# Cobot palletizing cell

**Who needs it and why**
- Small packing plants still stack cartons by hand at the end of the line.
- They need a collaborative robot arm that takes cartons from a short infeed conveyor and stacks them on two pallets. One pallet is changed while the other fills.

**Work**
- Cartons from 300 × 250 to 400 × 300 mm, 200 to 350 mm high, up to 23.5 kg; 9 kg is usual
- Pallets 1,200 × 1,000 × 150 mm, stacked to 2.0 m above the floor
- Six cartons a minute, two shifts a day
- Customers also put the arm to other work, so it must hold a tool at any angle

**Site**
- Indoors, 5 to 35 °C, with cardboard dust
- At most 900 mm wide between the pallets
- Floor area with both pallets within 3.2 × 2.8 m, arm sweep apart
- Under 450 kg without pallets and cartons
- Concrete floor that may be drilled

**Must fit**
- The customer's line hands cartons over 740 mm above the floor
- 230 V single phase, 1,750 W; one air line at 6 bar
- Tool face to ISO 9409-1-80-6-M8
- Arm foot for six M10 on a 210 mm circle, as on customers' other stands

**Safety**
- Emergency stops to ISO 13850 at the operator's place and on the teaching device
- No carton may fall in an emergency stop, a power cut or a loss of air

**Volume and cost**
- 150 cells a year
- Works cost under €40,000 a cell
- Tooling under €150,000 in all
- Processes and suppliers are open

## Design

## What the far corner asks

The worst place is the far corner of the right pallet. With the smallest carton there, the tool stands 1,420 mm from axis 1. The arm's sideways offset is 201 mm, so the carton hangs √(1,420² − 201²) = 1,406 mm from the shoulder. A 23.5 kg carton alone asks 23.5 × 9.81 × 1.41 = 325 N m. With gripper and links I estimate 580 N m, to be tested.

The gripper is 164 mm high and the wrist 154 mm. For carton tops between 350 and 2,000 mm, the wrist works between 668 and 2,318 mm. Links of 862 and 729 mm reach 988 mm up or down at that corner, so the shoulder must lie between 1,330 and 1,656 mm. I put it at 1,588 mm. Each layer must be built from the far corner inward, so that no carton passes over its own layer. The stack as drawn follows this order: its top layer lacks only the carton at the near corner, on the conveyor's side.

## Choices that shape the cell

| Question | Chosen | Loses, and why |
|---|---|---|
| Height | Fixed column, arm foot at 1,352 mm | Foot at 800 mm: at the top layer the wrist would stand 1,282 mm above the shoulder, out of reach. Lifting column: one more drive for no need |
| Arm | Six axes | Four axes stack cartons but cannot tilt a tool |
| Reduction | 160 to 1 | 100 to 1: 5.5 × 100 × 0.7 = 385 N m at the shoulder, too little |
| Grip | Vacuum from above | Side clamps need gaps between cartons |
| Standing | Six floor anchors | Ballast eats the mass limit |
| Arm housings | Sand castings | Dies for several cored shapes would, I expect, use up the tooling sum |

The station's steel, about 250 kg as drawn, on feet 335 mm off centre resists 250 × 9.81 × 0.335 = 822 N m. That is too close to the arm's load to do without anchors. Each M12 anchor passes through a hollow levelling screw, so its preload bends nothing.

## One joint in three sizes

Frameless motor, strain wave gear, crossed roller bearing, brake, encoders and drive board form a cartridge that slides into its housing. One layout serves six axes. At 120°/s the large motors turn at 20 × 160 = 3,200 rpm.

| Axis | Load, 23.5 kg, tool down | Motor × 160 × 0.7 | Gear, mean / peak |
|---|---|---|---|
| Base | acceleration only | 616 N m | 586 / 841 |
| Shoulder | about 580 | 616 | 586 / 841 |
| Elbow | about 305 (carton alone 205) | 347 | 281 / 484 |
| Wrist 1 | about 45 (carton alone 37) | 90 | 64 / 120 |
| Wrists 2, 3 | small at rest, as the carton's weight acts near their axes | 90 | 64 / 120 |

The elbow's loaded torque exceeds its gear's mean rating. The arm returns empty, and I estimate a cycle mean of 245 N m.

## Keeping the arm still

At the shoulder's 841 N m peak, a 180 × 180 × 8 mm column, 1,211 mm long, tilts by M·L/(E·I). (180⁴ − 164⁴)/12, less the rounded corners, gives I = 25 × 10⁶ mm⁴, and that moves the carton 0.27 mm. A 100 × 100 × 5 mm column would give at least 2.4 mm. The upper arm is a 147 mm tube with a 133 mm bore. Its plain section sees 841,000/102,900 = 8 MPa; its drilled ends are weaker and not yet worked out.

## A carton that must not fall

Twelve cups stand in two rows. The eight inner ones cover 226 × 191 mm, inside every carton. At 100 N a cup, to be tested on leaky cardboard and in motion, they hold 8 × 100 = 800 N against 231 N of weight. The four end cups may overhang, so they have self-closing valves.

The air valve is open without current, so vacuum stays on in a stop or power cut while the air lasts. A buffer across the arm's 48 V supply gives ½ × 6 × (48² − 40²) = 2.1 kJ. I estimate the ramp to rest needs 1.5 kJ at most, so the brakes close at rest. If air fails, a 4 l reservoir behind a non-return valve should give about 5 s to set the carton down.

## Pallets, cartons and the operator

A guide on each side docks a pallet, and a sensor looks through it. The console cabinet stands between the pallets in front of the column, 304 mm wide; the arm's control box sits behind. The conveyor has six driven rollers at 102 mm pitch, so between its first and last roller the shortest carton always lies on two. It falls 2.4° to its end plate, where the arm picks.

## Pieces and processes at 150 a year

| Pieces | Material | Process | What it asks of the shape |
|---|---|---|---|
| Base frame, column, legs | S235 | sawn section, laser-cut plate, welded | straight cuts, flat joints |
| Cabinet, covers, guides, conveyor sides | S235 | laser and bend | one thickness, inside radius equal to it |
| Arm housings, column head | A356 | sand cast, milled | one core, stock on seats |
| Hubs, carriers, motor cases, link tubes | 6061-T6 | turned, drilled | round seats |
| Rotor and output shafts | C45 | turned, ground | ground bearing and seal seats |
| Joint caps | ABS | injection moulded | thin skin, 2.5 mm |
| Gripper manifold | PA12 | nylon powder printing, sealed | hollow, open for powder |
| Hose straps | ASA | filament printing | flat on the bed |

Motors, gears, bearings, brakes, the force sensor, controller, pendant, PLC, safety relay, rollers, cups and ejectors are bought.

## Cables and hose

One power pair and one data pair run from board to board through the hollow shafts, whose bores are 17, 14 and 10 mm. The arm's lead plugs in behind a hatch in the column, so the arm comes off without rewiring. The 8 mm air hose runs outside in clips, with a service loop behind the column.

## Assembly and service

1. Weld and coat the frames; build the joint cartridges on the bench.
2. Bolt the column to the base.
3. Fit the wired backplate, cabinet, deck and guides, then the column's head. On site, lift the station by the head; level and anchor it with the guides off, as they cover the anchors.
4. Bolt on the arm base and plug it in; add joints and tubes outward, connecting wires under the caps.
5. Fit the tool flange with its sensor, then the gripper and hose; set up the conveyor and teach the positions.

A cap opens each joint's board. Side panels open the cabinet.

## Check against the brief

| Target | Verdict |
|---|---|
| 23.5 kg | Not shown: with the tool down, the shoulder motor's 616 N m is only 6% over the estimated 580 N m. Ramps and the carton support's weight must be worked in, and the elbow gear relies on its cycle mean |
| Carton sizes | Met: the inner cups cover 226 × 191 mm, within the smallest carton's 300 × 250 mm |
| Pallets, 2.0 m stack | Met on reach: about 2,258 mm possible at the far corner; paths past a full stack to be tested |
| Six a minute | To be tested: half a turn takes 1.5 s plus ramps, of 10 s, but the scanners will slow the arm while a pallet is changed |
| Two shifts | Not shown: the lives of gears and bearings must be worked out, then tested |
| Any tool angle | Six axes allow it, at a reduced load still to be worked out; the outside hose's slack is to be tested |
| 5 to 35 °C, dust | To be tested; caps have gaskets, but the drive boards run hot at 35 °C, so their temperature must be calculated first |
| 900 mm between pallets | Met: 800 mm over the guides, 847 mm with the right pallet 45 mm off its guide |
| 3.2 × 2.8 m | Met: 2.85 × 2.43 m |
| 450 kg | Not shown: the station's steel alone is about 250 kg; arm, conveyor, bought parts, carton support and scanners must be added up |
| Drilled floor | Met: anchored |
| 740 mm handover | Met on height: 737 mm over the last roller, adjustable feet. The last 109 mm between the side sheets have no roller: the buyer must be asked whether the line can reach in, or a seventh roller is needed |
| 230 V, 1,750 W | Not shown yet: 1,500 + 120 conveyor + 47 other = 1,667 W, which leaves 83 W for the 24 V supply's losses and the scanners, to be checked once these are chosen |
| 6 bar, one line | Met: one line feeds it; the pressure left at the ejectors is to be tested |
| Tool face, arm foot | Met on both bolt patterns; another stand needs an opening under the foot for the arm's lead. Whether customers' stands have one is open; if not, the arm base needs a side outlet |
| Emergency stops | Fitted at console and pendant; ISO 13850 to be tested |
| No falling carton | Not met if a power cut also stops the compressor: the arm then stands braked while the reservoir empties. All three cases to be tested |
| 150 a year | Processes chosen for it; whether suppliers have the capacity is still to be asked |
| Works cost, tooling | Not costed, which must be done before release; sand castings, folded sheet and one joint layout serve them |

Weak spots that stay open:
- Elbow gear life falls with the cube of torque. A mean of 150 N m with 9 kg cartons gives (245/150)³ = 4.4 times the life at 23.5 kg, whose hours must come from the gear maker's rating.
- Holding full load level at full reach exceeds the ratings, so the controller must be set to refuse it. It must also limit travel, as there are no hard stops.
- Countersinks leave 2.3 mm of the upper arm's 5.5 mm end wall. Its fatigue strength there must be calculated, and the wall thickened if it falls short.
## A carton overhead, a person below

Two weak spots I do not accept. Both hold up release, and neither cure is in the model that follows yet:
- The gripper cannot hold vacuum once the reservoir is empty. It needs a support that springs under the carried carton and stays there without air or current; its load on the joints and its way out beside stacked cartons must be worked out.
- There is no area scanner, and the site's risk assessment alone cannot safeguard people who change pallets beside a moving arm: 120°/s at 1.42 m is 3.0 m/s. The cell needs safety scanners that slow or stop the arm before anyone is within its reach; their places, as a full pallet hides whoever stands behind it, their distances, and the pace left during a pallet change, must be worked out.

design.py (build123d, millimetres) builds the pieces and their assembly, and ends with product, the parts list, where each made piece names the folder of its shop programs. Part 1 of 6:

FILE: design.py
"""Two-pallet palletizing cell: six-axis arm on a fixed column, vacuum gripper, console and infeed conveyor."""

import math
from collections import defaultdict
from functools import cache
from types import SimpleNamespace as Sizes

from build123d import *


# ---------------------------------------------------------------- standard screws
PITCH = {3: 0.5, 4: 0.7, 5: 0.8, 6: 1, 8: 1.25, 10: 1.5, 12: 1.75, 16: 2, 24: 3}
TAP_DRILL = {3: 2.5, 4: 3.3, 5: 4.2, 6: 5, 8: 6.8, 10: 8.5, 12: 10.2, 16: 14, 24: 21}
CLEAR = {3: 3.4, 4: 4.5, 5: 5.5, 6: 6.6, 8: 9, 10: 11, 12: 13.5}
CAP_HEAD = {3: 5.5, 4: 7, 5: 8.5, 6: 10, 8: 13, 10: 16, 12: 18}
COUNTERBORE = {3: 6, 4: 8, 5: 9, 6: 11, 8: 14}
CLINCH = {5: (6.4, 8.7, 2), 6: (8.7, 11, 4)}  # self-clinching nuts: hole, body, height
BUTTON_HEAD = {3: 5.7, 4: 7.6, 5: 9.5, 6: 10.5, 8: 14}
SUNK_HEAD = 2.24  # ISO 10642 head, in thread diameters
POINT = 0.3  # height of a 118 degree drill point, in drill diameters
LEAD = 0.5  # lead-in chamfer of seats and spigots
FINE, SLIP, EASY = 0.015, 0.04, 0.1  # play of a gear's fine-turned pilot, of any other pilot, and of a spigot in a housing; off the shaft
TIGHT = 0.014  # interference of a ground bearing seat (k5)
BOND = 0.03  # play of a seat that takes retaining compound
SLOT_TRAVEL = 2  # a dowel's slot is so much longer than the dowel, and has a pilot's play across

# ---------------------------------------------------------------- arm: axes and pose
AXIS_Y, MOUNT_Z = 698, 1352  # axis 1 behind the front face; the arm's mounting face
SHOULDER_HEIGHT, UPPER_ARM, FOREARM = 236.3, 862, 728.7
SHOULDER_OFFSET, WRIST_OFFSET, WRIST_PITCH, TOOL_LENGTH = 260, 201, 159.3, 154.3
ELBOW_OFFSET = SHOULDER_OFFSET + WRIST_PITCH - WRIST_OFFSET
AZIMUTH, LEAN, DROOP, TOOL_TURN = 81, 2.9, 15.6, 8
RATIO = 160  # of all six gears

# ---------------------------------------------------------------- arm: the three joint sizes
JOINT_GAP = 1  # between a housing and the hub that turns on it
BALL_WIDTH = 7  # both rotor bearings
WAVE_SPRING, WAVE_FREE = 1.6, 3  # the washer that preloads them: fitted, free
CLAMP_COLLAR, CLAMP_GAP = 1.8, 0.3  # wall of the wave generator's collar, which clamps the front bearing; room between its web and the shaft's nose
CASE_WALL, SHIELD_T, SPIGOT, LIP = 11, 7, 2, 4
STANDOFF, BOARD_T, READER_T, READER_GAP = 5, 1.6, 2, 0.5
RING_T, RING_PLAY, RING_TRAVEL = 2.5, 2, 1  # the encoder rings' seats; the room between the two rings; how far each can be set along its shaft
STEADY_W, BRAKE_PILOT = 4, 1  # width of the ball bearing that steadies the output shaft's far end; depth of the brake's centring recess
SHAFT_TAPER = 1.5  # leads a bearing or a seal onto its ground seat
KEEPER, CARTRIDGE_PIN = (3, 2, 12), (4, 10)  # the screws that hold a cartridge together outside its housing; the dowel that clocks it
SINK_WALL, SINK_FLANGE, SINK_LAND, SINK_RELIEF, SINK_NOTCH, THERMAL_PAD = 3, 6, 77, 2.2, 24, 0.3  # heat sink under a large drive board
SINK_FLAT, SINK_FLAT_CUT = 36, (18, 40, 6)  # its land and the pad end at this radius under each terminal block, whose pins are cropped to 1.5 under the board
PAIR_D = 2.4  # the bus's twisted data pair
ORING_CORD, GROOVE_W, GROOVE_DEPTH, SEAL_LAND = 2, 2.8, 1.6, 1.7
NOSE_STEP, NOSE_L, NOSE_RAMP = 1.8, 7, 30  # a spigot's O-ring sits on a thinner nose: it passes the port's cross holes 0.5 clear, and a ramp behind them squeezes it
# Boards: terminal is the bus's screw terminal block and plug the brake's socket (length, depth, height); entry is the height of the block's wire holes.
# The motor's wires are soldered into holes of the size wire, pitch apart. motor, brake and bus are radii.
BIG_BOARD = Sizes(name="Large", d=96, flat=48, hole=16, posts=70, motor=44, brake=42, bus=39, rings=(36, 39, 53), terminal=(25.4, 12.5, 21.5), entry=7, pin=2, plug=(10, 8, 8), pitch=7, wire=2.9, mm2=4)
SMALL_BOARD = Sizes(name="Small", d=66, flat=27, hole=11, posts=48, motor=27.5, brake=27.5, bus=24, rings=(22, 24, 33), terminal=(20, 9, 13.5), entry=5, pin=1.4, plug=(8, 6, 6), pitch=4.6, wire=1.8, mm2=2.5)
SIGNAL_PLUG = (10, 4.5, 8)  # the tool board's two upright sockets, 2 mm pitch, mated
POST_ANGLES, MOTOR_ANGLE, BRAKE_ANGLE, READER_ANGLE, BORE_BUS_ANGLE, PORT_BUS_ANGLE = (0, 120, 240), 90, 270, 180, 42, -42


def joint_size(**given):
    """One size of joint. Its z stations run from the housing's gear face inward."""
    j = Sizes(**given)
    j.pitch_d = 2.54 * j.gear  # of the gear's teeth
    j.z_boss = j.roller_w + 1
    j.z_spline = j.z_boss + j.cup
    j.z_case = j.z_spline + j.spline_w
    j.z_stack = j.z_case + CASE_WALL + 1 + j.coil
    j.z_shield = j.z_stack + j.stack + j.coil + 1 + SPIGOT
    j.z_rear = j.z_shield - SPIGOT
    j.z_brake = j.z_shield + SHIELD_T
    j.z_top = j.z_brake + j.brake_h
    j.z_board = j.z_top + STANDOFF
    j.z_rings = j.z_board - READER_T - READER_GAP
    j.z_end = j.z_rings - RING_T - RING_PLAY  # of the rotor shaft
    j.z_track = j.z_end - RING_T - RING_TRAVEL
    j.track = j.brake_flats - 0.5  # seat of the motor's encoder ring
    j.gear_pilot = j.race + 8
    j.brake_pilot = j.board.rings[2] + 8
    j.lead_bore = math.ceil(2.2 * j.phase)  # for the motor's three wires
    j.sink = j.board is BIG_BOARD
    j.mouth = j.roller_w + j.flange  # depth of the housing's seat
    j.neck = j.carrier_d + 2
    j.nose = j.port - NOSE_STEP
    j.case_d = j.stator + 2 * j.case_wall
    j.shield_pcd = j.stator + j.case_wall
    j.cup_room = round(j.pitch_d + 3)
    j.shaft_bore = j.tube_d + 1.5
    j.hub_bore = j.tube_d + 4
    j.flex_thread = 1.6 * j.flex[0]
    return j


# Screws are (thread, count, length), dowels (diameter, length), bearings (bore, outside), seals (outside, width) and wave washers (waves, strip); phase and core are the motor's and the bus's wires.
# Rated: the motor's torque through the gear at 70 %, or the gear's largest mean torque if that is less; peak: the gear's repeated peak.
LARGE = joint_size(
    name="Large", d=180, wall=6, rebate=175, band=172.5, port=164, rim=4, rim_d=175, spigot=27, radial=(6, 12, 12), radial_at=12,
    hub_t=12, hub_wall=8, hub=(8, 8, 25), hub_pcd=100, pilot=70, roller_d=168, roller_w=22, race=126, roller=(6, 12, 30), roller_pcd=154,
    flange=6, carrier_d=141, gear=40, cup=28, spline_d=135, spline_w=17, spline=(6, 16, 35), spline_pcd=120,
    boss=64, boss_t=8, boss_bore=32, flex=(10, 8, 25), flex_pcd=50, clamp_t=5, tube_d=22, tube_bore=17,
    wave=(4, 4, 16), wave_pcd=37, front=(50, 65), rear=(40, 52), washer=(4, 0.5), steady=(20, 27), shaft_seal=(28, 4), stator=115, stack=32, coil=6.5, air=87, rotor_bore=72,
    case_wall=10, shield=(4, 4, 20), brake_d=100, brake_h=18, brake=(4, 3, 16), brake_pcd=88, brake_flats=35, lead_r=46, phase=3.4,
    hub_pin=(8, 20), port_pin=(5, 10), board=BIG_BOARD, core=3.4, motor_nm=5.5, brake_nm=8, rated=586, peak=841, speed=120,
    grams=dict(outer=1450, inner=1750, spline=850, flex=340, wave=510, stator=1080, rotor=455, brake=650, disc=40))
MEDIUM = joint_size(
    name="Medium", d=148, wall=5, rebate=143, band=141, port=133, rim=2.5, rim_d=143, spigot=19, radial=(5, 12, 10), radial_at=8.5,
    hub_t=8, hub_wall=7, hub=(6, 8, 20), hub_pcd=82, pilot=56, roller_d=138, roller_w=19, race=104, roller=(5, 12, 25), roller_pcd=127,
    flange=5, carrier_d=116, gear=32, cup=23, spline_d=110, spline_w=14, spline=(5, 16, 30), spline_pcd=100,
    boss=52, boss_t=6, boss_bore=26, flex=(8, 8, 20), flex_pcd=40, clamp_t=4, tube_d=18, tube_bore=14,
    wave=(4, 4, 14), wave_pcd=32, front=(40, 52), rear=(30, 42), washer=(3, 0.55), steady=(17, 23), shaft_seal=(24, 3), stator=85, stack=30, coil=5.5, air=63, rotor_bore=51,
    case_wall=10, shield=(4, 4, 20), brake_d=80, brake_h=17, brake=(4, 3, 16), brake_pcd=70, brake_flats=27, lead_r=37, phase=2.6,
    hub_pin=(6, 16), port_pin=(4, 10), board=BIG_BOARD, core=3.4, motor_nm=3.1, brake_nm=4, rated=281, peak=484, speed=150,
    grams=dict(outer=830, inner=1050, spline=450, flex=180, wave=260, stator=570, rotor=245, brake=340, disc=32))
SMALL = joint_size(
    name="Small", d=98, wall=4, rebate=94, band=92.5, port=86, rim=4, rim_d=98, spigot=17, radial=(4, 8, 10), radial_at=6.5,
    hub_t=8, hub_wall=7, hub=(5, 6, 16), hub_pcd=50, pilot=36, roller_d=91, roller_w=14, race=66, roller=(3, 12, 20), roller_pcd=83.5,
    flange=4, carrier_d=75, gear=20, cup=16, spline_d=70, spline_w=8, spline=(3, 16, 20), spline_pcd=62,
    boss=32, boss_t=4, boss_bore=16, flex=(5, 8, 14), flex_pcd=24, clamp_t=3, tube_d=13, tube_bore=10,
    wave=(3, 4, 8), wave_pcd=24.2, front=(30, 42), rear=(25, 37), washer=(3, 0.45), steady=(12, 18), shaft_seal=(19, 3), stator=60, stack=18, coil=4, air=43, rotor_bore=33,
    case_wall=7.5, shield=(3, 4, 12), brake_d=56, brake_h=11, brake=(3, 3, 12), brake_pcd=48, brake_flats=22, lead_r=25, phase=2,
    hub_pin=(5, 10), port_pin=(5, 10), board=SMALL_BOARD, core=2.6, motor_nm=0.8, brake_nm=1.2, rated=64, peak=120, speed=210,
    grams=dict(outer=290, inner=320, spline=130, flex=45, wave=80, stator=200, rotor=80, brake=120, disc=18))

# ---------------------------------------------------------------- arm: housings
# a: from the crossing of the two legs to the gear face; b: to the end of the side leg.
# A port takes a spigot: band is the rebate, screws the row of radial screws and depth the bore, all measured from its end face.
def hub_port(j, band):
    return Sizes(band=(0, band), screws=j.radial_at, depth=j.spigot + 1)


SHOULDER_H = Sizes(size=LARGE, a=123, b=147, port=Sizes(band=(22, 40), screws=31, depth=46))
BASE_H = Sizes(size=LARGE, a=137, b=SHOULDER_OFFSET - SHOULDER_H.a - JOINT_GAP - LARGE.rim, port=hub_port(LARGE, 21))
ELBOW_SPIGOT, ELBOW_SPIGOT_BORE, ELBOW_SCREWS = 40, 120, 31  # the upper arm tube is bonded and screwed onto this leg
ELBOW_H = Sizes(size=MEDIUM, a=118, b=91 + ELBOW_SPIGOT, port=None)
FOREARM_H = Sizes(size=MEDIUM, a=ELBOW_OFFSET - ELBOW_H.a - JOINT_GAP - MEDIUM.rim, b=140, port=Sizes(band=(0, 40), screws=11.5, depth=26), inlet=hub_port(MEDIUM, 16))
WRIST_A = 84
WRIST_H = Sizes(size=SMALL, a=WRIST_A, b=WRIST_PITCH - WRIST_A - JOINT_GAP - SMALL.rim, port=hub_port(SMALL, 13))
BRANCH_D, BRANCH_BLEND = 176, 14  # side leg of the base housing
LID_SLOPE, LID_HEIGHT, LID_T, LID_LEDGE = 22, 54, 5, 14  # its sloping top
CAP_TILT, CAP_CENTRE, CAP_OVAL, CAP_T, CAP_GAP = 33, (-0.05, 0.375), (1.12, 0.74), 2.5, 0.05  # centre and oval in housing radii
CAP_LEDGE, CAP_SCREW_IN = (16, 6), 8.5
CAP_RIM = 1.25  # the cap leaves its seat so far inside its oval: its rim ends in a land of 0.5 or more
# Every cap lies on a milled land: the castings carry stock there. Land and cap stray 0.25 together, and the foam tape is squeezed by 0.55.
GASKET_W, GASKET_T, GASKET_GROOVE, GASKET_LAND = 3, 2, 1.4, 1.5
BAND_GAP = 0.2

# ---------------------------------------------------------------- arm: base, tubes, tool flange, hose straps
FOOT_D, FOOT_RIM, FOOT_CONE, FOOT_PCD, FOOT_BOLTS = 245, 13, 66, 210, 6  # six M10 on 210
FOOT_H = SHOULDER_HEIGHT - BASE_H.a - JOINT_GAP - LARGE.rim
FOOT_POCKET, FOOT_POCKET_AT, FOOT_BORE = 48, 119, 150
FOOT_ROOM, FOOT_LEDGE, PLUG_PLATE, PLUG_SCREW_PCD, TAIL_D, TAIL_SHEATH = 176, 34, (172, 36), 162, 10, 22  # the arm's lead leaves through a gland in a plate under its base
PIN_D, PIN_L, PIN_DEPTH, PIN_PCD, PIN_ANGLES = 8, 20, 12, 216, (30, 210)  # locating pins
LIGHT_H, LED_W, LED_T = 9, 5, 1
UPPER_D, UPPER_BORE, UPPER_SEAT, UPPER_FLARE, UPPER_ROOT_BORE, UPPER_BAND = 147, 133, 134, 120, 150, 16
UPPER_TOP = Sizes(d=MEDIUM.d, rebate=145, band=143, radial=(5, 12, 12), port_pin=MEDIUM.port_pin)  # 5.5 of wall, of which the countersinks leave 2.3
UPPER_L = UPPER_ARM - SHOULDER_H.b - ELBOW_H.b + ELBOW_SPIGOT
FORE_D, FORE_BORE, FORE_SEAT, FORE_FLARE, FORE_ROOT_BORE, FORE_TIP, FORE_TAPER = 106, 97, 98, 115, 120, 102, 70
SLEEVE_RIM, SLEEVE_SEAT, SLEEVE_BORE, SLEEVE_GAP = 5, 40, 72, 0.15  # bonded into the forearm tube with epoxy
SLEEVE_PIN, SLEEVE_PIN_AT = (3, 8), 20  # clocks the sleeve, and with it axis 4, while the epoxy cures
FORE_L = FOREARM - FOREARM_H.b - WRIST_H.b - SLEEVE_RIM
FOREARM_RING = 17  # bright ring beside the forearm's black band
BANDS = {"Base band": (LARGE, FOOT_H + LARGE.rim - FOOT_CONE - LIGHT_H), "Shoulder band": (LARGE, BASE_H.port.band[1] + LARGE.rim), "Upper arm root band": (LARGE, SHOULDER_H.port.band[1] - SHOULDER_H.port.band[0]),
         "Upper arm top band": (UPPER_TOP, UPPER_BAND), "Elbow ring": (MEDIUM, FOREARM_H.inlet.band[1] + MEDIUM.rim), "Forearm ring": (MEDIUM, FOREARM_RING), "Forearm band": (MEDIUM, FOREARM_H.port.band[1] - FOREARM_RING),
         "Wrist ring": (SMALL, WRIST_H.port.band[1]), "Wrist band": (SMALL, WRIST_H.port.band[1])}  # size of joint, width
FLANGE_L = TOOL_LENGTH - WRIST_A - JOINT_GAP - SMALL.rim
TOOL_D, TOOL_PCD, TOOL_BOLTS, TOOL_RECESS, TOOL_RECESS_DEPTH = 100, 80, 6, 50, 6  # ISO 9409-1-80-6-M8, with its 8 mm pin
FLANGE_FLOOR, FLANGE_ROOM, SOCKET_Z, SOCKET_ANGLE = 23, 80, 28, 30
FORCE_H, FORCE_PILOT, FORCE_PCD, FORCE_SCREWS, FORCE_PIN, FORCE_LEAD = 18, 44, 58, (5, 6, 12), (4, 10), 6  # the force sensor and its seat on the flange
FORCE_PIN_ANGLE, FORCE_LEAD_R = 150, 33
STRAP_W, STRAP_T, STRAP_BLOCK, STRAP_SLIT, STRAP_REACH = 26, 16, 38, 2, {UPPER_D: 44, FORE_D: 34}
CLIP_H, CLIP_EYE, CLIP_SCREW, CLIP_TURN, HOSE_D = 18, (10, 4), -11, 10, 8
UPPER_STRAPS, FORE_STRAPS = (292, 654), (268, 552)  # from the shoulder and from the elbow

# ---------------------------------------------------------------- gripper, from the tool face down
CUP_ROWS, CUP_PITCH, CUP_COUNT, CUP_D, CUP_H, CUP_LIP = 68, 57, 6, 42, 22, 55
CUP_THREAD, CUP_THREAD_PITCH, CUP_STUD = 9.728, 0.907, 7  # G1/8
PORT_INSERT, EJECTOR_INSERT, EJECTOR_THREAD = (12, 8), (17, 8), 14  # brass thread inserts
NECK_D, NECK_WAIST, NECK_FOOT, NECK_PLATE, NECK_H, NECK_SLEEVE = 98, 82, 112, 12, 62, 13
SLEEVE_FLANGE, NECK_POCKET = (18, 2), (19, 16)  # each sleeve's flange carries the neck plate; it goes in through a pocket in the neck's side
BODY_ROWS = ((50, 84, 70), (68, 124, 80), (86, 188, 76), (100, 204, 62), (112, 188, 40))  # depth, length, width
HOLLOW_ROWS, NECK_HOLLOW, GRIP_WALL = ((50, 72, 58), (68, 104, 68), (84, 152, 64)), (54, 4), 3  # hollow of the body; of the neck (diameter, roof); wall round each passage
PIPE_D, PIPE_BORE, PIPE_Z, PIPE_BEND, PIPE_END, PIPE_COLLAR = 19, 8, 97, 26, 142, (22, 5)
PIPE_ROOTS = (12, 52, 78)  # where the branches leave the plenum
PLENUM_D, PLENUM_L = 18, 176
BRACE_Z, BRACE_T, BRACE_RISE, BRACE_HOLE, BRACE_PITCH = 133, 8, 11, 22, 28.5
EJECTOR_Y, EJECTOR_Z, EJECTOR_D, EJECTOR_BOSS, EJECTOR_END, EJECTOR_L = 12.5, 68, 12, 23, 84, 36
EJECTOR_GROOVE, EJECTOR_SEALS = 9.6, (-26, -12)  # an O-ring each side of the suction port, on reamed lands
SUCTION, EJECTOR_RELIEF, EJECTOR_RAMP = (-22, -16), 13.2, 1.6  # the bore is wider than the rings at its mouth and round the suction port
PRINT_PLAY = 0.6  # of the printed pilot in the tool face's recess
FEED_D, PORT_Z, SWITCH_ANGLE, INLET_ANGLE, PORT_FACE = 5, 38, 300, 120, 46  # air passages
GRIP_H = PIPE_END + CUP_H

# ---------------------------------------------------------------- station: base, from its front face at y = 0
SHEET, PLATE = 2, 3
BASE_L, BASE_HALF, BASE_TOP, SHOULDER_X, SHOULDER_Z, SKIRT_Z = 1380, 293, 161, 212, 115, 9
FOOT_BAR, FOOT_BAR_YS, ANCHOR_X, ANCHOR_DY = (780, 120, 8), (230, 690, 1150), 335, 6
# Each anchor passes through a hollow levelling screw and clamps it to the floor, so its preload bends nothing; a rib carries each bar's end.
LEVEL_SCREW, LEVEL_FOOT, LEVEL_HEAD, LEVEL_BLOCK, LEVEL_NUT = (24, 48), (36, 6), (19, 10), (60, 48, 15), (36, 12)
OUTRIGGER_T, OUTRIGGER_TOE = 5, (10, 22)
TANK, TANK_DY, TANK_Z, TANK_FOOT, TANK_SCREW_X, TANK_PORTS = (130, 330), -40, 80, (170, 60, 3), 75, {"outlet": -40, "switch": 20, "inlet": 70}  # air reservoir on the last foot bar
RAIL_W, RAIL_H, RAIL_WALL, RAIL_X = 50, 150, 4, 180
RAIL_L, CROSS_L, CROSS_YS = BASE_L - SHEET - PLATE, 2 * RAIL_X - RAIL_W, (70, AXIS_Y - 200, AXIS_Y + 200, 1320)
SEAT_Z, SEAT_T, SEAT_L, SEAT_WINDOW = 14, 25, 400 - RAIL_W, (150, 210, 20)  # column seat; the column's foot covers its window
FRAME_TOP, PAN_RIM, BULKHEAD_Y = FOOT_BAR[2] + RAIL_H, 14, CROSS_YS[2] + 10  # floor pan, column seat and bulkhead close the cabinet below and behind
HEM_Z = BASE_TOP + PLATE  # lower edge of the sheets that stand on the base
UPSTAND_X, UPSTAND_Z, UPSTAND_SCREW_Z, UPSTAND_SCREWS = 149.8, 192, 178, (80, 285, 490, 890, 1095, 1300)
GUIDE_X, GUIDE_W, GUIDE_H, GUIDE_FOOT = 296, 104, 100, 2
GUIDE_NOTCHES, GUIDE_NOTCH, WINDOW_Y, WINDOW = (410, 930), (160, 24, 8), 1215, (18, 34, 64)  # window: width, height, height of its middle
POST_D, POST_X, POST_DY = 24, 350, 32
STOP_Y, STOP, STOP_L, STOP_Z, STOP_BRACE = 1270, (60, 80, 3), 235, 48, (120, 6)
SENSOR, SENSOR_SCREWS, SENSOR_EYE = (40, 20, 36), 12, 27
SENSOR_X = GUIDE_X + GUIDE_W - SENSOR[0] / 2 - 8
RIB_YS = (WINDOW_Y - SENSOR_EYE, STOP_Y + PLATE, STOP_Y + STOP[0])  # rear faces: one rib carries the sensor, two back the stop's walls

# ---------------------------------------------------------------- station: column
COLUMN, COLUMN_WALL, COLUMN_R = 180, 8, 24
COLUMN_FOOT, COLUMN_BOLTS = (290, 330, 20), [(x, y) for x in (-122, 122) for y in (-140, -48, 48, 140)]
COLUMN_Z = SEAT_Z + SEAT_T + COLUMN_FOOT[2]
GUSSET, GUSSET_X = (65, 95, 10), 50
TOP_PLATE_T, HEAD_H, HEAD_RIM, HEAD_FLOOR, HEAD_ROOM, HEAD_PCD, CABLE_WAY = 12, 70, 6, 16, 170, 118, 70
HEAD_Z = MOUNT_Z - TOP_PLATE_T - HEAD_H
END_PLATE_T, PLATE_SCREW_PCD, HOSE_EXIT_Z, COLUMN_HOLE = 15, 190, 36, 24
HOSE_SPOT, HOSE_SPOT_Y = 16, 101  # spot face on which the hose's hole is drilled, behind the head
HATCH, HATCH_Z, HATCH_SCREWS = (92, 64), 1237, 38
HATCH_WAY, HATCH_WAY_Z = (62, 42, 7), 1233  # the arm's plug comes out through it
PLUG, PLUG_NUT, PLUG_OUTLET, PLUG_X, PLUG_Z, PLUG_BRACKET = (27, 50), 22, (14, 40, 21), 28, 1235, (90, 44)  # outlet: diameter, place along the plug, reach
TAIL_LOOP_Z, HOSE_LOOP_Z = 1070, 1110  # lowest points of the service loops of the arm's lead, in the column, and of the air hose, behind it

# ---------------------------------------------------------------- station: cabinet and console
CAB_HALF, CAB_L, CAB_TOP, SLOPE_Z, SLOPE_Y = 152, 590, 785, 585, 188
CAB_ROOF = AXIS_Y - COLUMN / 2 - 1
SLOPE = math.degrees(math.atan2(CAB_TOP - SLOPE_Z, SLOPE_Y))
SHROUD_STEP, SHROUD_HALF, SHROUD_END = (678, 694), 163, 792
STRIP, STRIP_Z, STRIP_SCREWS = (54, 430, 6), 477, (13, 196)
PANEL = ((87, 225), (515, 225), (515, 715), (235, 715), (87, 560))
PANEL_SCREWS = ((98, 236), (504, 236), (504, 704), (240, 704), (98, 556))
PANEL_OPENING = ((111, 249), (491, 249), (491, 691), (245, 691), (111, 551))
HANDLE, HANDLE_AT, VENT, VENT_AT, VENT_BODY, VENT_SCREWS = (108, 57), (295, 483), 131, (295, 330), 100, 57
SOCKET_PLATE, SOCKET_PLATE_AT, SOCKET_PITCH, RATING_AT = (49, 103, 1), (57, 478), 47, (57, 275)
SOCKET_SCREWS, RESET_D, RESET_RIBS = (19, 46), 31, 24
FASCIA, FASCIA_S = (280, 264, 1), 137  # s: along the console's slope
HMI, HMI_S, HMI_BODY, HMI_SCREEN, HMI_SCREWS = (276, 204, 6), 109, (256, 184, 36), (223, 127), 70
HMI_RIM, HMI_LAMP, HMI_LAMP_AT = 3, (7, 2.4), (72, 84)
BUTTON_HOLE, BUTTON_THREAD, BUTTON_NOTCH, STOP_AT, RESET_AT = 22.5, 22, (3.2, 24.3), (108, 242), (46, 246)
DECK_Y, DECK_TOP, PAD, PAD_X, PAD_YS, DECK_HOLE = (SHROUD_END + 1, 1346), 227, 50, 85, (950, 1250), 40
DECK_LIP, DECK_SCREW_X = 26, 128
BOX, BOX_Y, BOX_Z, BOX_DOOR, BOX_GLAND_X, BOX_GLANDS = (254, 450, 293), 1092, 338, 14, 70, (-105, -35, 40, 115)
BACKPLATE_X, BACKPLATE_Y, BACKPLATE_TOP, DIN_ZS, DIN_L = -60, (45, 523), 580, (500, 370), 420
DEVICES = {"PLC": (0, 150, (110, 100, 75)), "Safety relay": (0, 250, (67.5, 100, 115)), "Network switch": (0, 320, (30, 100, 80)), "Motor controller": (0, 400, (45, 90, 70)),
           "Circuit breaker": (1, 120, (36, 85, 70)), "Power supply": (1, 210, (63, 120, 113)), "Terminal row": (1, 380, (160, 56, 45))}  # rail, y, size
DUCT_Z, GLAND_HOLE, INLET_XS = 195, 16.5, {"sensor": -90, "motor": -50, "air": 60, "mains": 115}  # cables run under the deck
DUCTS = {"mains": (115, 195, 9), "earth": (104, 201, 3), "stop": (100, 182, 5), "pendant stop": (100, 189, 5), "air switch": (116, 168, 4), "network": (108, 176, 5), "right pallet": (100, 172, 4), "air": (130, 205, 8),
         "arm": (0, DUCT_Z, TAIL_D), "left pallet": (-100, 172, 4), "sensor": (-108, 195, 5), "motor": (-120, 195, 6), "buffer": (-100, 184, 8)}  # x, z and diameter at the bulkhead
BULKHEAD_WINDOW, BULKHEAD_WINDOW_AT, ENTRY_FOAM = (46, 50, 4), (115, 189), (286, 60, 10)
BUFFER, BUFFER_PLACE, BUFFER_EAR, BUFFER_GLAND = (150, 120, 70), (150, 245), 15, (-40, 0)  # behind the backplate; its lead has a gland of its own in the control box
LOOP_HOLE, LOOP_AT, MAST_HOLE, BUSH_BORE, PENDANT_HOLE = 30, (128, 246), 40, 18, (-128, 212)
AIR_Z, VALVE_Y, REGULATOR_AT, LUG_L = 245, 420, (-10, 116), 18  # the regulator hangs outside, on the tail plate
EARTH, EARTH_BAR, EARTH_WAYS, EARTH_PITCH = (505, 262), (136, 10, 11), 9, 12
STUD_L, PANEL_STUD, SIDE_STUD, SHROUD_STUD, DECK_STUD, FRAME_STUD = 10, (440, 300), (545, 330), (125, 340), (-40, 860), 20  # earth studs

# ---------------------------------------------------------------- station: mast
MAST_Y, MAST_FOOT_H, MAST_BASE, MAST_NECK, MAST_SCREWS = 268, 125, (104, 124), (56, 64), (32, 42)
MAST, MAST_WALL, MAST_TOP, MAST_COLLAR = 35, 2, 1190, (50, 58, 6)
MAST_L = MAST_TOP - CAB_TOP - MAST_FOOT_H - MAST_COLLAR[2]
MAST_PLATE_T, ROOF_PLATE_T, MAST_WAY = 8, 6, 64
COVER_T, COVER_INSET, COVER_SCREWS, CHEEK_WINDOW = 1, 4, ((24, 22), (44, 112)), (34, 100, 16)  # window: from, to, rim
ISOLATOR, ISOLATOR_Z, ISOLATOR_SLIDE = 64, 849, (36, 5, 8)
LAMP_D, ADAPTER_H, LAMP_BASE, LAMP_TIER, LAMP_THREAD, LAMP_CAP = 62, 26, 54, 42, 50, 3
PENDANT, PENDANT_AT, PENDANT_TILT, PENDANT_SEAM, PENDANT_BACK = (300, 231, 22), (-3, 100, 981), 18, 16, 45
CRADLE_W, CRADLE_S, CRADLE_SCREWS, CRADLE_EARS, CRADLE_BACK = 236, (50, 208), (85, 29), (106, 197), (190, 80, 4)
CRADLE_MID, CRADLE_STEP, CRADLE_JOGGLE, CRADLE_R = 125, (172, 184), 7, 8

# ---------------------------------------------------------------- conveyor, from the top of its end plate
CONVEYOR_AT, CONVEYOR_FALL = (-120, 1533, 738), 2.4
WEB_X, FLANGE_X, SIDE_L, SIDE_H, SIDE_LIP = 325, 382, 714, 108, 22
ROLLER_D, ROLLER_Z, ROLLER_YS, GROOVE_XS, BELT_D, BELT_PITCH_D = 50, -50, [70 + 102 * k for k in range(6)], (-50, -80), 5, 43
LIP_SLOT, LIP_SLOTS, WEB_HOLE = (17, 7), [50 + 76 * k + dy for k in range(9) for dy in (0, 24)], (530, -90)
END_T, END_HOLES, CLEAT, CLEAT_SCREWS = 6, (195, -12), (14, 12, 86), (-42, -69, -96)
MOTOR_Z, MOTOR_X, MOTOR_PLATE_T, MOTOR_PCD, MOTOR_SHAFT = -135, -30, 5, 50, 10
BRACKET_T, BRACKET_W, BRACKET_DROP, LOBE_R = 8, 44, 116, 42
TILT_RANGE, TILT_BOLT, SADDLE_H, PIVOT_WASHER = (-18, 6), 55, 36, (24, 8.4, 2)  # the rear legs swing along an arc slot
FRONT_LEG = Sizes(y=1665, w=45, wall=4, z=(38, 694), pivot=674, brace=88)
REAR_LEG = Sizes(y=2188, w=30, wall=2, z=(73, 718), pivot=700, brace=117)
INNER_LEG, LEG_FOOT_Z, LEG_LOCK_Z, LEG_SOLE_T, LEG_PLATE, LEG_PLATE_Z = (25, 240), 28, 230, 10, (32, 104, 3), 604
LEG_PLATE_SCREWS, LOCK_STUD, LEG_SLEEVE = (-32, 0, 38), 30, 13
TRAY_X, TRAY_W, TRAY_L, TRAY_TOP, TRAY_BOLT_X, TRAY_BOLTS, JACK_L = -85, 230, 330, 105, 30, (150, 290), 110
TRAY_FOOT, TRAY_ANCHORS = 40, (50, 280)
JACK_NUT, LOCK_NUT = (12, 18, 10.8), (10, 16, 8.4)  # thread, across flats, height
BAR, BAR_X, BAR_Y, BAR_Z = 35, 32, (1555, 2420), 774
CLAMP, CLAMP_YS, CROSS_BAR, CROSS_BAR_ZS, CLAMP_ROD = (49, 44, 59), (1756, 2215), (40, 10), (650, 670), 120
BAR_SLOT, ROD_WASHER, BAR_NOSE = (-10, 250), (20, 10.5, 2), (22, 16)  # the rods slide across the conveyor in the cross bars' slots

# ---------------------------------------------------------------- pallets and cartons
PALLET, PALLET_BLOCK, PALLET_BOARD, PALLET_BOARDS = (1000, 1200, 150), 100, (104, 20), 9
PALLETS_AT = ((-1402, STOP_Y - PALLET[1]), (445, 25))
CARTON, STACK_AT, STACK = (315, 315, 320), (-1349, 180), (3, 3, 4)
LONG_CARTON, GRIP_OFFSET, WAITING_X = (400, 300, 320), -14, -88


# ================================================================ modelling helpers
UP = (Align.CENTER, Align.CENTER, Align.MIN)
DOWN = (Align.CENTER, Align.CENTER, Align.MAX)
LOW = (Align.MIN, Align.MIN, Align.MIN)
X, Y, Z = Vector(1, 0, 0), Vector(0, 1, 0), Vector(0, 0, 1)
FLIP = Rot(180, 0, 0)


def polar(r, angle, z=0):
    return Vector(r * math.cos(math.radians(angle)), r * math.sin(math.radians(angle)), z)


def frame(origin, z_dir, x_dir=None):
    return Plane(origin=origin, z_dir=z_dir, x_dir=x_dir).location


def bolt_circle(pcd, count, z, start=0, flip=False):
    """Screw seats on a circle, heads up (or down, flipped)."""
    return [Pos(polar(pcd / 2, start + 360 * k / count, z)) * (FLIP if flip else Pos()) for k in range(count)]


def radial(d, count, z, start=None):
    """Seats round a cylinder, looking outward."""
    start = 180 / count if start is None else start
    return [frame(polar(d / 2, start + 360 * k / count, z), polar(1, start + 360 * k / count), Z) for k in range(count)]


def pin_seat(d, z):
    """The seat of the one dowel in a row of radial screws."""
    return radial(d, 1, z, 0)[0]


def lathe_section(*corners):
    """Half section about Z through (diameter, z) corners. A third number chamfers that corner."""
    spots = [Vector(c[0] / 2, c[1]) for c in corners]
    points = []
    for k, (c, p) in enumerate(zip(corners, spots)):
        points += [p + (q - p).normalized() * c[2] for q in (spots[k - 1], spots[(k + 1) % len(spots)])] if len(c) > 2 else [p]
    return Face(Wire.make_polygon([(p.X, 0, p.Y) for p in points]))


def turned(*corners, mode=Mode.ADD):
    return revolve(lathe_section(*corners), Axis.Z, mode=mode)


def round_solid(*corners):
    return Solid.revolve(lathe_section(*corners), 360, Axis.Z)


def ring(outer, inner, z0, z1, mode=Mode.ADD):
    return turned((inner, z0), (outer, z0), (outer, z1), (inner, z1), mode=mode)


def block(x0, x1, y0, y1, z0, z1, mode=Mode.ADD):
    with Locations((x0, y0, z0)):
        return Box(x1 - x0, y1 - y0, z1 - z0, align=LOW, mode=mode)


def plain(d, depth, above=0.0):
    """A drilled hole, down from the origin."""
    return round_solid((0, above), (d, above), (d, -depth), (0, -depth))


def blind(d, depth):
    return round_solid((0, 0), (d, 0), (d, -depth), (0, -depth - POINT * d))


def tapped(m, depth, above=0.0):
    """A blind thread, with its pilot drilled two pitches deeper."""
    pilot, end = TAP_DRILL[m], depth + 2 * PITCH[m]
    return round_solid((0, above), (m, above), (m, -depth), (pilot, -depth), (pilot, -end), (0, -end - POINT * pilot))


def counterbored(m, sink, depth):
    return round_solid((0, 0), (COUNTERBORE[m], 0), (COUNTERBORE[m], -sink), (CLEAR[m], -sink), (CLEAR[m], -depth), (0, -depth))


def countersunk(m, depth, above=1.0):
    head = SUNK_HEAD * m
    return round_solid((0, above), (head + 2 * above, above), (CLEAR[m], (CLEAR[m] - head) / 2), (CLEAR[m], -depth), (0, -depth))


def dowel_slot(d, depth):
    """A milled slot along X for a dowel that only clocks; down from the origin."""
    with BuildSketch(mode=Mode.PRIVATE) as slot:
        SlotOverall(d + SLOT_TRAVEL, d + SLIP)
    return extrude(slot.sketch, -depth, mode=Mode.PRIVATE)


def cut(tool, *places):
    with Locations(*places):
        add(tool, mode=Mode.SUBTRACT)


def outline(*points, plane=Plane.XY):
    return plane * Face(Wire.make_polygon([(*p, 0) for p in points]))


def rounded(width, height, radius, plane=Plane.XY, at=(0, 0)):
    with BuildSketch(plane, mode=Mode.PRIVATE) as sketch:
        with Locations(at):
            RectangleRounded(width, height, radius)
    return sketch.sketch


def oval(half_x, half_y, plane):
    return Face(Wire([Edge.make_ellipse(half_x, half_y, plane)]))


def folded(t, *points, plane=Plane.XY):
    """Section of a bent sheet along the corners of its middle line; the inside radius is one thickness."""
    with BuildSketch(plane, mode=Mode.PRIVATE) as sketch:
        with BuildLine():
            FilletPolyline(*points, radius=1.5 * t)
        trace(line_width=t)
    return sketch.sketch


def box_tube(w, h, wall, length, radius=None, plane=Plane.XY):
    """A length of hollow section, up from the plane."""
    radius = radius or 2 * wall
    extrude(rounded(w, h, radius, plane), length, dir=plane.z_dir)
    extrude(rounded(w - 2 * wall, h - 2 * wall, radius - wall, plane), length, dir=plane.z_dir, mode=Mode.SUBTRACT)


def key_socket(across_flats, top, depth):
    corners = [polar(across_flats / math.sqrt(3), 60 * k, top) for k in range(6)]
    extrude(Face(Wire.make_polygon(corners)), depth, dir=-Z, mode=Mode.SUBTRACT)


def keyed_hole(t):
    """A 22 mm panel hole with its key notch, to IEC 60947-5-1; down from the origin."""
    with BuildPart(mode=Mode.PRIVATE) as hole:
        Cylinder(BUTTON_HOLE / 2, t, align=DOWN)
        block(-BUTTON_NOTCH[0] / 2, BUTTON_NOTCH[0] / 2, 0, BUTTON_NOTCH[1] - BUTTON_HOLE / 2, -t, 0)
    return hole.part


def keyed_barrel():
    """The threaded barrel of a 22 mm panel device, with the lug that keeps it from turning."""
    turned((0, -18), (BUTTON_THREAD, -18, 0.8), (BUTTON_THREAD, 0), (0, 0))
    block(0.1 - BUTTON_NOTCH[0] / 2, BUTTON_NOTCH[0] / 2 - 0.1, 0, BUTTON_NOTCH[1] - BUTTON_HOLE / 2 - 0.3, -1.8, 0)


def hexagon(across_flats, z0, z1):
    extrude(Face(Wire.make_polygon([polar(across_flats / math.sqrt(3), 60 * k, z0) for k in range(6)])), z1 - z0, dir=Z)


# ================================================================ standard parts
def make_cap_screw(m, length):  # ISO 4762
    with BuildPart() as screw:
        turned((0, -length), (m, -length, min(0.12 * m, 0.6)), (m, 0), (CAP_HEAD[m], 0), (CAP_HEAD[m], m, 0.08 * m), (0, m))
        key_socket(0.8 * m, m, 0.55 * m)
    return screw.part


def make_button_screw(m, length):  # ISO 7380
    head = BUTTON_HEAD[m]
    with BuildPart() as screw:
        turned((0, -length), (m, -length, min(0.12 * m, 0.6)), (m, 0), (head, 0), (head, 0.08 * m), (0.88 * head, 0.25 * m), (0.68 * head, 0.43 * m), (0.8 * m, 0.55 * m), (0, 0.55 * m))
        key_socket(0.62 * m, 0.55 * m, 0.33 * m)
    return screw.part


def make_sunk_screw(m, length):  # ISO 10642
    with BuildPart() as screw:
        turned((0, -length), (m, -length, 0.1 * m), (m, -0.62 * m), (SUNK_HEAD * m, 0), (0, 0))
        key_socket(0.62 * m, 0, 0.4 * m)
    return screw.part


def make_dowel(d, length):  # ISO 2338
    with BuildPart() as pin:
        turned((0, 0), (d, 0, 0.075 * d), (d, length, 0.075 * d), (0, length))
    return pin.part


def make_o_ring(j):
    with BuildPart() as seal:
        Torus((j.nose - 2 * GROOVE_DEPTH + ORING_CORD) / 2, ORING_CORD / 2)
    return seal.part


def make_standoff():  # M3, male and female
    with BuildPart() as post:
        hexagon(5.5, 0, STANDOFF)
        Cylinder(1.5, 5, align=DOWN)
        cut(plain(3, STANDOFF - 0.5), Pos(0, 0, STANDOFF))
    return post.part


# ================================================================ joint: bought parts
def roller_seats(j):
    return bolt_circle(j.roller_pcd, j.roller[1], j.mouth + 2 * j.roller[0] - j.roller[2], 180 / j.roller[1], flip=True)


def keeper_seats(j):
    return bolt_circle(j.roller_pcd, KEEPER[1], j.mouth - 0.5 - KEEPER[2], flip=True)


def cartridge_pin_seat(j, z):
    return Pos(0, j.roller_pcd / 2, z) * FLIP


def hub_pin_seats(j, z):
    """Two dowels between the hub's screws, not opposite each other, so that it fits one way only."""
    return [Rot(0, 0, angle) * Pos(j.hub_pcd / 2, 0, z) * FLIP for angle in (180 / j.hub[1], 180 - 180 / j.hub[1])]


def hub_seats(j):
    return bolt_circle(j.hub_pcd, j.hub[1], -JOINT_GAP - j.hub_t, flip=True)


def flex_seats(j):
    return bolt_circle(j.flex_pcd, j.flex[1], j.z_boss + j.boss_t + j.clamp_t)


def spline_seats(j):
    return bolt_circle(j.spline_pcd, j.spline[1], j.z_case + 1.5 * j.spline[0] - j.spline[2], flip=True)


def wave_seats(j):
    return bolt_circle(j.wave_pcd, j.wave[1], j.z_case - SPIGOT + 1.5 * j.wave[0] - j.wave[2], flip=True)


def shield_seats(j):
    return bolt_circle(j.shield_pcd, j.shield[1], j.z_brake + SINK_FLANGE * j.sink, 45)


def brake_seats(j):
    return bolt_circle(j.brake_pcd, j.brake[1], j.z_brake - 1.5 * j.brake[0] + j.brake[2], 60)


def post_seats(j, z):
    return [Pos(polar(j.board.posts / 2, angle, z)) for angle in POST_ANGLES]


def on_face(seats, z):
    """The same seats, carried along the axis to the face at z."""
    return [Pos(0, 0, z - s.position.Z) * s for s in seats]


def make_roller_outer(j):
    m = j.roller[0]
    with BuildPart() as outer:
        turned((j.race + 8, 0), (j.roller_d - SLIP, 0, LEAD), (j.roller_d - SLIP, j.roller_w, LEAD), (j.gear_pilot, j.roller_w, 0.3), (j.gear_pilot, j.roller_w - SPIGOT), (j.race + 0.1, j.roller_w - SPIGOT),
               (j.race + 0.1, j.roller_w / 2 + 4), (j.race + 4, j.roller_w / 2 + 2), (j.race + 0.1, j.roller_w / 2), (j.race + 0.1, 4), (j.race + 8, 4))
        cut(counterbored(m, roller_seats(j)[0].position.Z, j.roller_w), *on_face(roller_seats(j), 0))
        cut(counterbored(KEEPER[0], keeper_seats(j)[0].position.Z, j.roller_w), *on_face(keeper_seats(j), 0))
    return outer.part


def make_roller_inner(j):
    with BuildPart() as inner:
        turned((j.boss_bore, SPIGOT + 0.5), (j.pilot, SPIGOT + 0.5), (j.pilot, -JOINT_GAP, LEAD), (j.race, -JOINT_GAP, LEAD), (j.race, j.roller_w / 2), (j.race + 3.9, j.roller_w / 2 + 2),
               (j.race, j.roller_w / 2 + 4), (j.race, j.roller_w - 0.5), (j.boss, j.roller_w - 0.5), (j.boss, j.z_boss), (j.boss_bore, j.z_boss, LEAD))
        cut(plain(j.hub[0], 2 * j.hub[0] + 1), *on_face(hub_seats(j), -JOINT_GAP))
        cut(plain(j.hub_pin[0], j.hub_pin[1] / 2 + 1), *hub_pin_seats(j, -JOINT_GAP))
        cut(plain(j.flex[0], j.flex_thread), *on_face(flex_seats(j), j.z_boss))
    return inner.part


def make_lip_seal(j):
    with BuildPart() as seal:
        turned((j.race + 8, 0.3), (j.race + 8, 4), (j.race + 6, 4), (j.race + 6, 1.5), (j.race + 3, 1.5), (j.race + 1.5, 3.5), (j.race, 3), (j.race + 1.5, 0.3))
    return seal.part


def make_shaft_seal(j):  # in the rotor shaft's nose; its lip runs on the output shaft and keeps the gear's grease from the brake and the encoders
    (d, w), z = j.shaft_seal, j.z_case - SPIGOT
    with BuildPart() as seal:
        turned((d, z), (d, z + w, 0.3), (j.tube_d + 1.6, z + w), (j.tube_d, z + 1), (j.tube_d + 1, z + 0.4), (j.tube_d + 3, z + w - 1), (d - 2, z + w - 1), (d - 2, z))
    return seal.part


def make_circular_spline(j):
    with BuildPart() as spline:
        turned((j.pitch_d + 0.1, j.z_spline), (j.spline_d - FINE, j.z_spline, LEAD), (j.spline_d - FINE, j.z_case, LEAD), (j.pitch_d + 0.1, j.z_case))
        cut(plain(CLEAR[j.spline[0]], j.spline_w), *on_face(spline_seats(j), j.z_spline))
    return spline.part


def make_flexspline(j):
    d, t, z = j.pitch_d, j.pitch_d / 100, j.z_boss
    with BuildPart() as cup:
        turned((j.boss_bore, z), (j.boss, z), (j.boss, z + 0.5), (d - 1, z + 0.5, 3 * t), (d - 1, j.z_spline - 1), (d, j.z_spline), (d, j.z_case), (d - 1 - 2 * t, j.z_case),
               (d - 1 - 2 * t, z + 0.5 + t, 2.4 * t), (j.boss, z + 0.5 + t), (j.boss, z + j.boss_t), (j.boss_bore, z + j.boss_t))
        cut(plain(CLEAR[j.flex[0]], j.boss_t), *on_face(flex_seats(j), z + j.boss_t))
    return cup.part

def make_wave_generator(j):  # its collar clamps the front bearing's inner ring against the rotor shaft's shoulder, so that this bearing takes the gear's thrust both ways
    d, web, balls = 0.98 * j.pitch_d - 1.1, wave_seats(j)[0].position.Z, 0.86 * j.pitch_d
    collar_d, face, floor = j.front[0] + 2 * CLAMP_COLLAR, j.z_case + LIP, j.z_case - SPIGOT - CLAMP_GAP
    with BuildPart() as plug:
        turned((j.shaft_bore, web), (j.front[0], web), (j.front[0], j.z_spline), (d, j.z_spline, LEAD), (d, j.z_case), (collar_d, j.z_case), (collar_d, face), (j.front[0], face, 0.3), (j.front[0], floor), (j.shaft_bore, floor))
        for z in (j.z_spline, j.z_case - 1.5):  # the flexible bearing's ball track
            ring(1.05 * balls, 0.95 * balls, z, z + 1.5, Mode.SUBTRACT)
        cut(plain(CLEAR[j.wave[0]], j.spline_w), *wave_seats(j))
    return plug.part


def make_bearing_ring(size, outer, width=BALL_WIDTH):
    bore, d = size
    middle, step, ball = (bore + d) / 2, (d - bore) / 6, 0.057 * width
    track = lambda land: [(land, width / 2 - 3 * ball), (land - 4 * ball, width / 2 - ball), (land - 4 * ball, width / 2 + ball), (land, width / 2 + 3 * ball)]
    with BuildPart() as race:
        if outer:  # with the seals, and the balls as one ring that runs in the inner ring's groove
            land = middle - step + 0.1
            turned((middle + step, 0), (d, 0, 0.3), (d, width, 0.3), (middle + step, width), (middle + step, width - 0.4), (land, width - 0.4), *track(land)[::-1], (land, 0.4), (middle + step, 0.4))
        else:
            turned((bore, 0, 0.3), (middle - step, 0), *track(middle - step), (middle - step, width), (bore, width, 0.3))
    return race.part


def make_stator(j):
    with BuildPart() as stator:
        ring(j.stator - SLIP, j.air, j.z_stack, j.z_stack + j.stack)
        with Locations((0, 0, j.z_stack)), PolarLocations(j.air / 2, 12):
            Box(2.4, 1.2, j.stack, align=UP, mode=Mode.SUBTRACT)  # slot mouths
    return stator.part


def make_windings(j):
    outer, inner, top = j.stator - 5.6, j.air + 2.6, j.z_stack + j.stack
    with BuildPart() as coils:
        turned((inner, j.z_stack), (outer, j.z_stack), (outer, j.z_stack - j.coil, 1), (inner, j.z_stack - j.coil, 1))
        turned((inner, top), (outer, top), (outer, top + j.coil, 1), (inner, top + j.coil, 1))
    return coils.part


def make_rotor(j):
    with BuildPart() as rotor:
        ring(j.air - 1.2, j.rotor_bore, j.z_stack - 2, j.z_stack + j.stack + 2)
        with Locations((0, 0, j.z_stack - 2)), PolarLocations(j.air / 2 - 0.6, 14):
            Box(4, 0.6, j.stack + 4, align=UP, mode=Mode.SUBTRACT)  # between the magnets
    return rotor.part


def make_brake(j):
    bore, disc, z = j.board.rings[2] + 2, j.brake_pcd - 8, j.z_brake
    with BuildPart() as brake:
        turned((bore, z + BRAKE_PILOT), (j.brake_pilot, z + BRAKE_PILOT), (j.brake_pilot, z), (j.brake_d, z), (j.brake_d, j.z_top, LEAD), (bore, j.z_top), (bore, z + 4.1), (disc, z + 4.1), (disc, z + 1.9), (bore, z + 1.9))
        cut(counterbored(j.brake[0], j.z_top - brake_seats(j)[0].position.Z, j.brake_h), *on_face(brake_seats(j), j.z_top))
        if not j.sink:
            cut(plain(3, 6), *post_seats(j, j.z_top))
        for angle, depth in ((MOTOR_ANGLE, j.brake_h), (BRAKE_ANGLE, j.brake_h - 5)):  # ways for the motor's and the coil's leads
            with Locations(Rot(0, 0, angle) * Pos(j.lead_r - j.lead_bore / 2 - 0.5, 0, j.z_top)):
                Box(20, 2 * j.lead_bore + 2, depth, align=(Align.MIN, Align.CENTER, Align.MAX), mode=Mode.SUBTRACT)
    return brake.part


def make_brake_disc(j):  # floats on the rotor shaft's hexagon
    z, hub = j.z_brake, j.rear[0] + 6
    with BuildPart() as disc:
        turned((0, z + 1), (hub, z + 1), (hub, z + 2), (j.board.rings[2] + 6, z + 2), (j.board.rings[2] + 6, z + 4), (hub, z + 4), (hub, z + 5), (0, z + 5))
        key_socket(j.brake_flats + EASY, z + 5, 4)
    return disc.part


def make_motor_ring(j):
    _, inner, outer = j.board.rings
    with BuildPart() as track:
        turned((j.track, j.z_end - RING_T), (outer, j.z_end - RING_T), (outer, j.z_rings), (inner, j.z_rings), (inner, j.z_end), (j.track, j.z_end))
    return track.part


def make_output_ring(j):
    with BuildPart() as track:
        ring(j.board.rings[0], j.steady[0], j.z_rings - RING_T, j.z_rings)
    return track.part


def make_reader(board):
    with BuildPart() as reader:
        block(board.rings[0] / 2 - 4, board.rings[2] / 2, -4, 4, -READER_T, 0)
    return reader.part


def terminal_poles(board):
    return [(k - 1.5) * board.terminal[0] / 4 for k in range(4)]


def make_bus_terminal(board):  # four screw clamps; the wires enter from +X
    length, depth, height = board.terminal
    mouth = 0.72 * length / 4
    with BuildPart() as terminal_:
        block(-depth / 2, depth / 2, -length / 2, length / 2, 0, height)
        chamfer(terminal_.faces().sort_by(Axis.Z)[-1].edges().filter_by(Axis.Y), depth / 6)
        cut(plain(mouth, depth / 2), *[frame((depth / 2, y, board.entry), X) for y in terminal_poles(board)])
        cut(plain(mouth, 2), *[Pos(0, y, height) for y in terminal_poles(board)])
    return terminal_.part


def make_board_socket(size):  # with its plug
    length, width, height = size
    with BuildPart() as socket:
        block(-width / 2, width / 2, -length / 2, length / 2, 0, height)
        block(width / 2 - 1, width / 2, -1, 1, height / 2, height, Mode.SUBTRACT)  # key
    return socket.part


def make_thermal_pad():
    with BuildPart() as pad:
        ring(SINK_LAND, BIG_BOARD.rings[2] + 2, -THERMAL_PAD, 0)
        for flat in sink_flats(0):
            extrude(flat, -THERMAL_PAD, mode=Mode.SUBTRACT)
        cut(plain(CLEAR[3], THERMAL_PAD), *post_seats(LARGE, 0))
    return pad.part


# ================================================================ joint: made parts
def spigot_nose(j, end, way):
    """Corners of a spigot's nose with its O-ring groove; its end lies at z = end, and way points back along the spigot."""
    d, root, z, shoulder = j.nose - EASY, j.nose - 2 * GROOVE_DEPTH, end + SEAL_LAND * way, end + (NOSE_L + LEAD) * way
    return [(d, end, 0.8), (d, z), (root, z), (root, z + GROOVE_W * way), (d, z + GROOVE_W * way), (d, shoulder), (j.port - EASY, shoulder, 0.3)]


def nose_seat(j, floor):
    """Corners of a port's bore behind its cross holes, down to its floor: the ramp, and the seat of the O-ring."""
    ramp = floor + 1 + NOSE_L
    return [(j.port, ramp), (j.nose, ramp - NOSE_STEP / 2 / math.tan(math.radians(NOSE_RAMP))), (j.nose, floor)]


def make_hub(j):  # its pilot alone centres it; the bearing's two dowels stand in radial slots
    back, stop = -JOINT_GAP, -JOINT_GAP - j.rim
    end, room, floor = stop - j.spigot, j.port - 2 * j.hub_wall, back - j.hub_t
    with BuildPart() as hub:
        turned((j.hub_bore, floor, LEAD), (room, floor), (room, end, LEAD), *spigot_nose(j, end, 1), (j.port - EASY, stop), (j.rim_d, stop), (j.rim_d, back, LEAD),
               (j.pilot - SLIP, back), (j.pilot - SLIP, SPIGOT, LEAD), (j.hub_bore, SPIGOT, LEAD))
        cut(plain(CLEAR[j.hub[0]], j.hub_t), *hub_seats(j))
        cut(dowel_slot(j.hub_pin[0], j.hub_t), *hub_pin_seats(j, floor))
        cut(plain(j.radial[0], j.hub_wall + 1), *radial(j.port, j.radial[1], stop - j.radial_at))
        cut(plain(j.port_pin[0], j.hub_wall + 1), pin_seat(j.port, stop - j.radial_at))
    return hub.part


def make_carrier(j):  # its spigot in the roller bearing and its seat for the circular spline centre the gear's halves on each other within 0.03
    z, seat, tip = j.roller_w, spline_seats(j)[0].position.Z, j.roller_w - SPIGOT + 0.2
    with BuildPart() as carrier:
        turned((j.cup_room, z + 0.5), (j.race + 2, z + 0.5), (j.race + 2, tip), (j.gear_pilot - FINE, tip, 0.3), (j.gear_pilot - FINE, z), (j.roller_d - EASY, z), (j.roller_d - EASY, j.mouth, LEAD), (j.carrier_d, j.mouth),
               (j.carrier_d, j.z_spline + 3, LEAD), (j.spline_d, j.z_spline + 3, LEAD), (j.spline_d, j.z_spline), (j.cup_room, j.z_spline))
        cut(plain(CLEAR[j.roller[0]], j.flange), *on_face(roller_seats(j), z))
        cut(plain(KEEPER[0], j.flange), *on_face(keeper_seats(j), z))
        cut(plain(CARTRIDGE_PIN[0], j.flange), cartridge_pin_seat(j, z))
        cut(counterbored(j.spline[0], seat - tip, j.z_spline - tip), *on_face(spline_seats(j), tip))
    return carrier.part


def make_motor_case(j):
    z, seat, coils = j.z_case, j.front[1] + BOND, j.stator - 3.6
    with BuildPart() as case:
        turned((seat - 3, z + LIP), (seat - 3, z + 1.5), (j.cup_room, z + 1.5), (j.cup_room, z), (j.spline_d, z), (j.spline_d, z - 3, LEAD), (j.carrier_d, z - 3, LEAD),
               *([(j.carrier_d, z + CASE_WALL + 3), (j.case_d, z + CASE_WALL + 6)] if j.case_d < j.carrier_d else []), (j.case_d, j.z_shield, LEAD), (j.stator, j.z_shield, LEAD),
               (j.stator, j.z_stack), (coils, j.z_stack), (coils, z + CASE_WALL), (seat, z + CASE_WALL, LEAD), (seat, z + LIP))
        ring(j.carrier_d + 1, j.stator + 6, j.z_stack, j.z_shield - 13, Mode.SUBTRACT)  # waist between the two rows of threads
        cut(tapped(j.spline[0], 1.5 * j.spline[0] + 1.5), *on_face(spline_seats(j), z))
        cut(tapped(j.shield[0], j.shield[2] - SHIELD_T - SINK_FLANGE * j.sink + 1.5), *on_face(shield_seats(j), j.z_shield))
    return case.part


def make_end_shield(j):
    seat, floor, top = j.rear[1] + BOND, j.z_rear + BALL_WIDTH + WAVE_SPRING, j.z_brake + BRAKE_PILOT - 0.1  # the rear bearing floats
    with BuildPart() as shield:
        turned((seat, j.z_rear, LEAD), (j.stator - SLIP, j.z_rear, LEAD), (j.stator - SLIP, j.z_shield), (j.case_d, j.z_shield), (j.case_d, j.z_brake, LEAD), (j.brake_pilot - SLIP, j.z_brake),
               (j.brake_pilot - SLIP, top, 0.3), (seat - 3, top), (seat - 3, floor), (seat, floor))
        cut(plain(CLEAR[j.shield[0]], SHIELD_T), *on_face(shield_seats(j), j.z_brake))
        cut(plain(j.brake[0], SHIELD_T + SPIGOT), *on_face(brake_seats(j), j.z_brake))
        cut(plain(j.lead_bore + 2, SHIELD_T + SPIGOT), Pos(polar(j.lead_r, MOTOR_ANGLE, j.z_brake)))
    return shield.part


def sink_notches(j):
    """Ways for the motor's and the brake's leads, on the heat sink's top."""
    return [rounded(j.case_d / 4, SINK_NOTCH, 6, Plane(Rot(0, 0, angle) * Pos(0, 0, j.z_board - THERMAL_PAD)), (SINK_LAND / 2 + 0.5 + j.case_d / 8, 0)) for angle in (MOTOR_ANGLE, BRAKE_ANGLE)]


def sink_flats(z):
    """Room for the pins and solder joints of the board's two terminal blocks."""
    return [rounded(*SINK_FLAT_CUT, Plane(Rot(0, 0, angle) * Pos(0, 0, z)), (SINK_FLAT + SINK_FLAT_CUT[0] / 2, 0)) for angle in (BORE_BUS_ANGLE, PORT_BUS_ANGLE)]


def make_heat_sink(j):  # a hat over the brake: the board lies on its land, and its heat goes down the wall into the motor case and the housing
    bore, inside, outside = j.board.rings[2] + 2, j.brake_d + SLIP, j.brake_d + 2 * SINK_WALL
    flange, ceiling, land = j.z_brake + SINK_FLANGE, j.z_top + 0.3, j.z_board - THERMAL_PAD
    with BuildPart() as sink:
        turned((inside, j.z_brake, LEAD), (j.case_d, j.z_brake), (j.case_d, flange, LEAD), (outside, flange), (outside, land - SINK_RELIEF, LEAD), (SINK_LAND, land - SINK_RELIEF), (SINK_LAND, land), (bore, land),
               (bore, ceiling), (inside, ceiling))
        for notch in sink_notches(j):
            extrude(notch, j.z_brake - land, mode=Mode.SUBTRACT)
        for flat in sink_flats(land):
            extrude(flat, -SINK_RELIEF, mode=Mode.SUBTRACT)
        cut(plain(CLEAR[j.shield[0]], SINK_FLANGE), *shield_seats(j))
        cut(plain(3, land - ceiling), *post_seats(j, land))
    return sink.part


def make_bush(bore, hole, length):  # bought: pushed into its hole from below, as far as its collar
    with BuildPart() as bush:
        turned((bore, -0.8), (hole + 2, -0.8), (hole + 2, 0), (hole + 0.3, 0), (hole + 0.3, length, LEAD), (bore, length))
    return bush.part


def make_wave_spring(j):  # bought; drawn at the fitted height
    d, (waves, strip) = j.rear[1], j.washer
    rise, steps = (WAVE_SPRING - strip) / 2, 18
    section = lathe_section((d - 4.5, 0), (d - 0.4, 0), (d - 0.4, strip), (d - 4.5, strip))
    with BuildPart() as spring:
        loft([Rot(0, 0, 180 / waves * k / steps) * Pos(0, 0, rise * (1 - math.cos(math.pi * k / steps))) * section for k in range(steps + 1)])
        mirror(about=Plane.XZ)
        with Locations(*[Rot(0, 0, 360 * k / waves) for k in range(1, waves)]):
            add(spring.part)
    return spring.part


def ground_seats(j):
    """Diameter, start and end of the rotor shaft's seats for its two bearings."""
    return (j.front[0] + TIGHT, j.z_case - SPIGOT, j.z_case + CASE_WALL), (j.rear[0] + TIGHT, j.z_rear, j.z_brake - SHAFT_TAPER)


def brake_hexagon(j):
    return Face(Wire.make_polygon([polar(j.brake_flats / math.sqrt(3), 60 * k, j.z_end) for k in range(6)]))
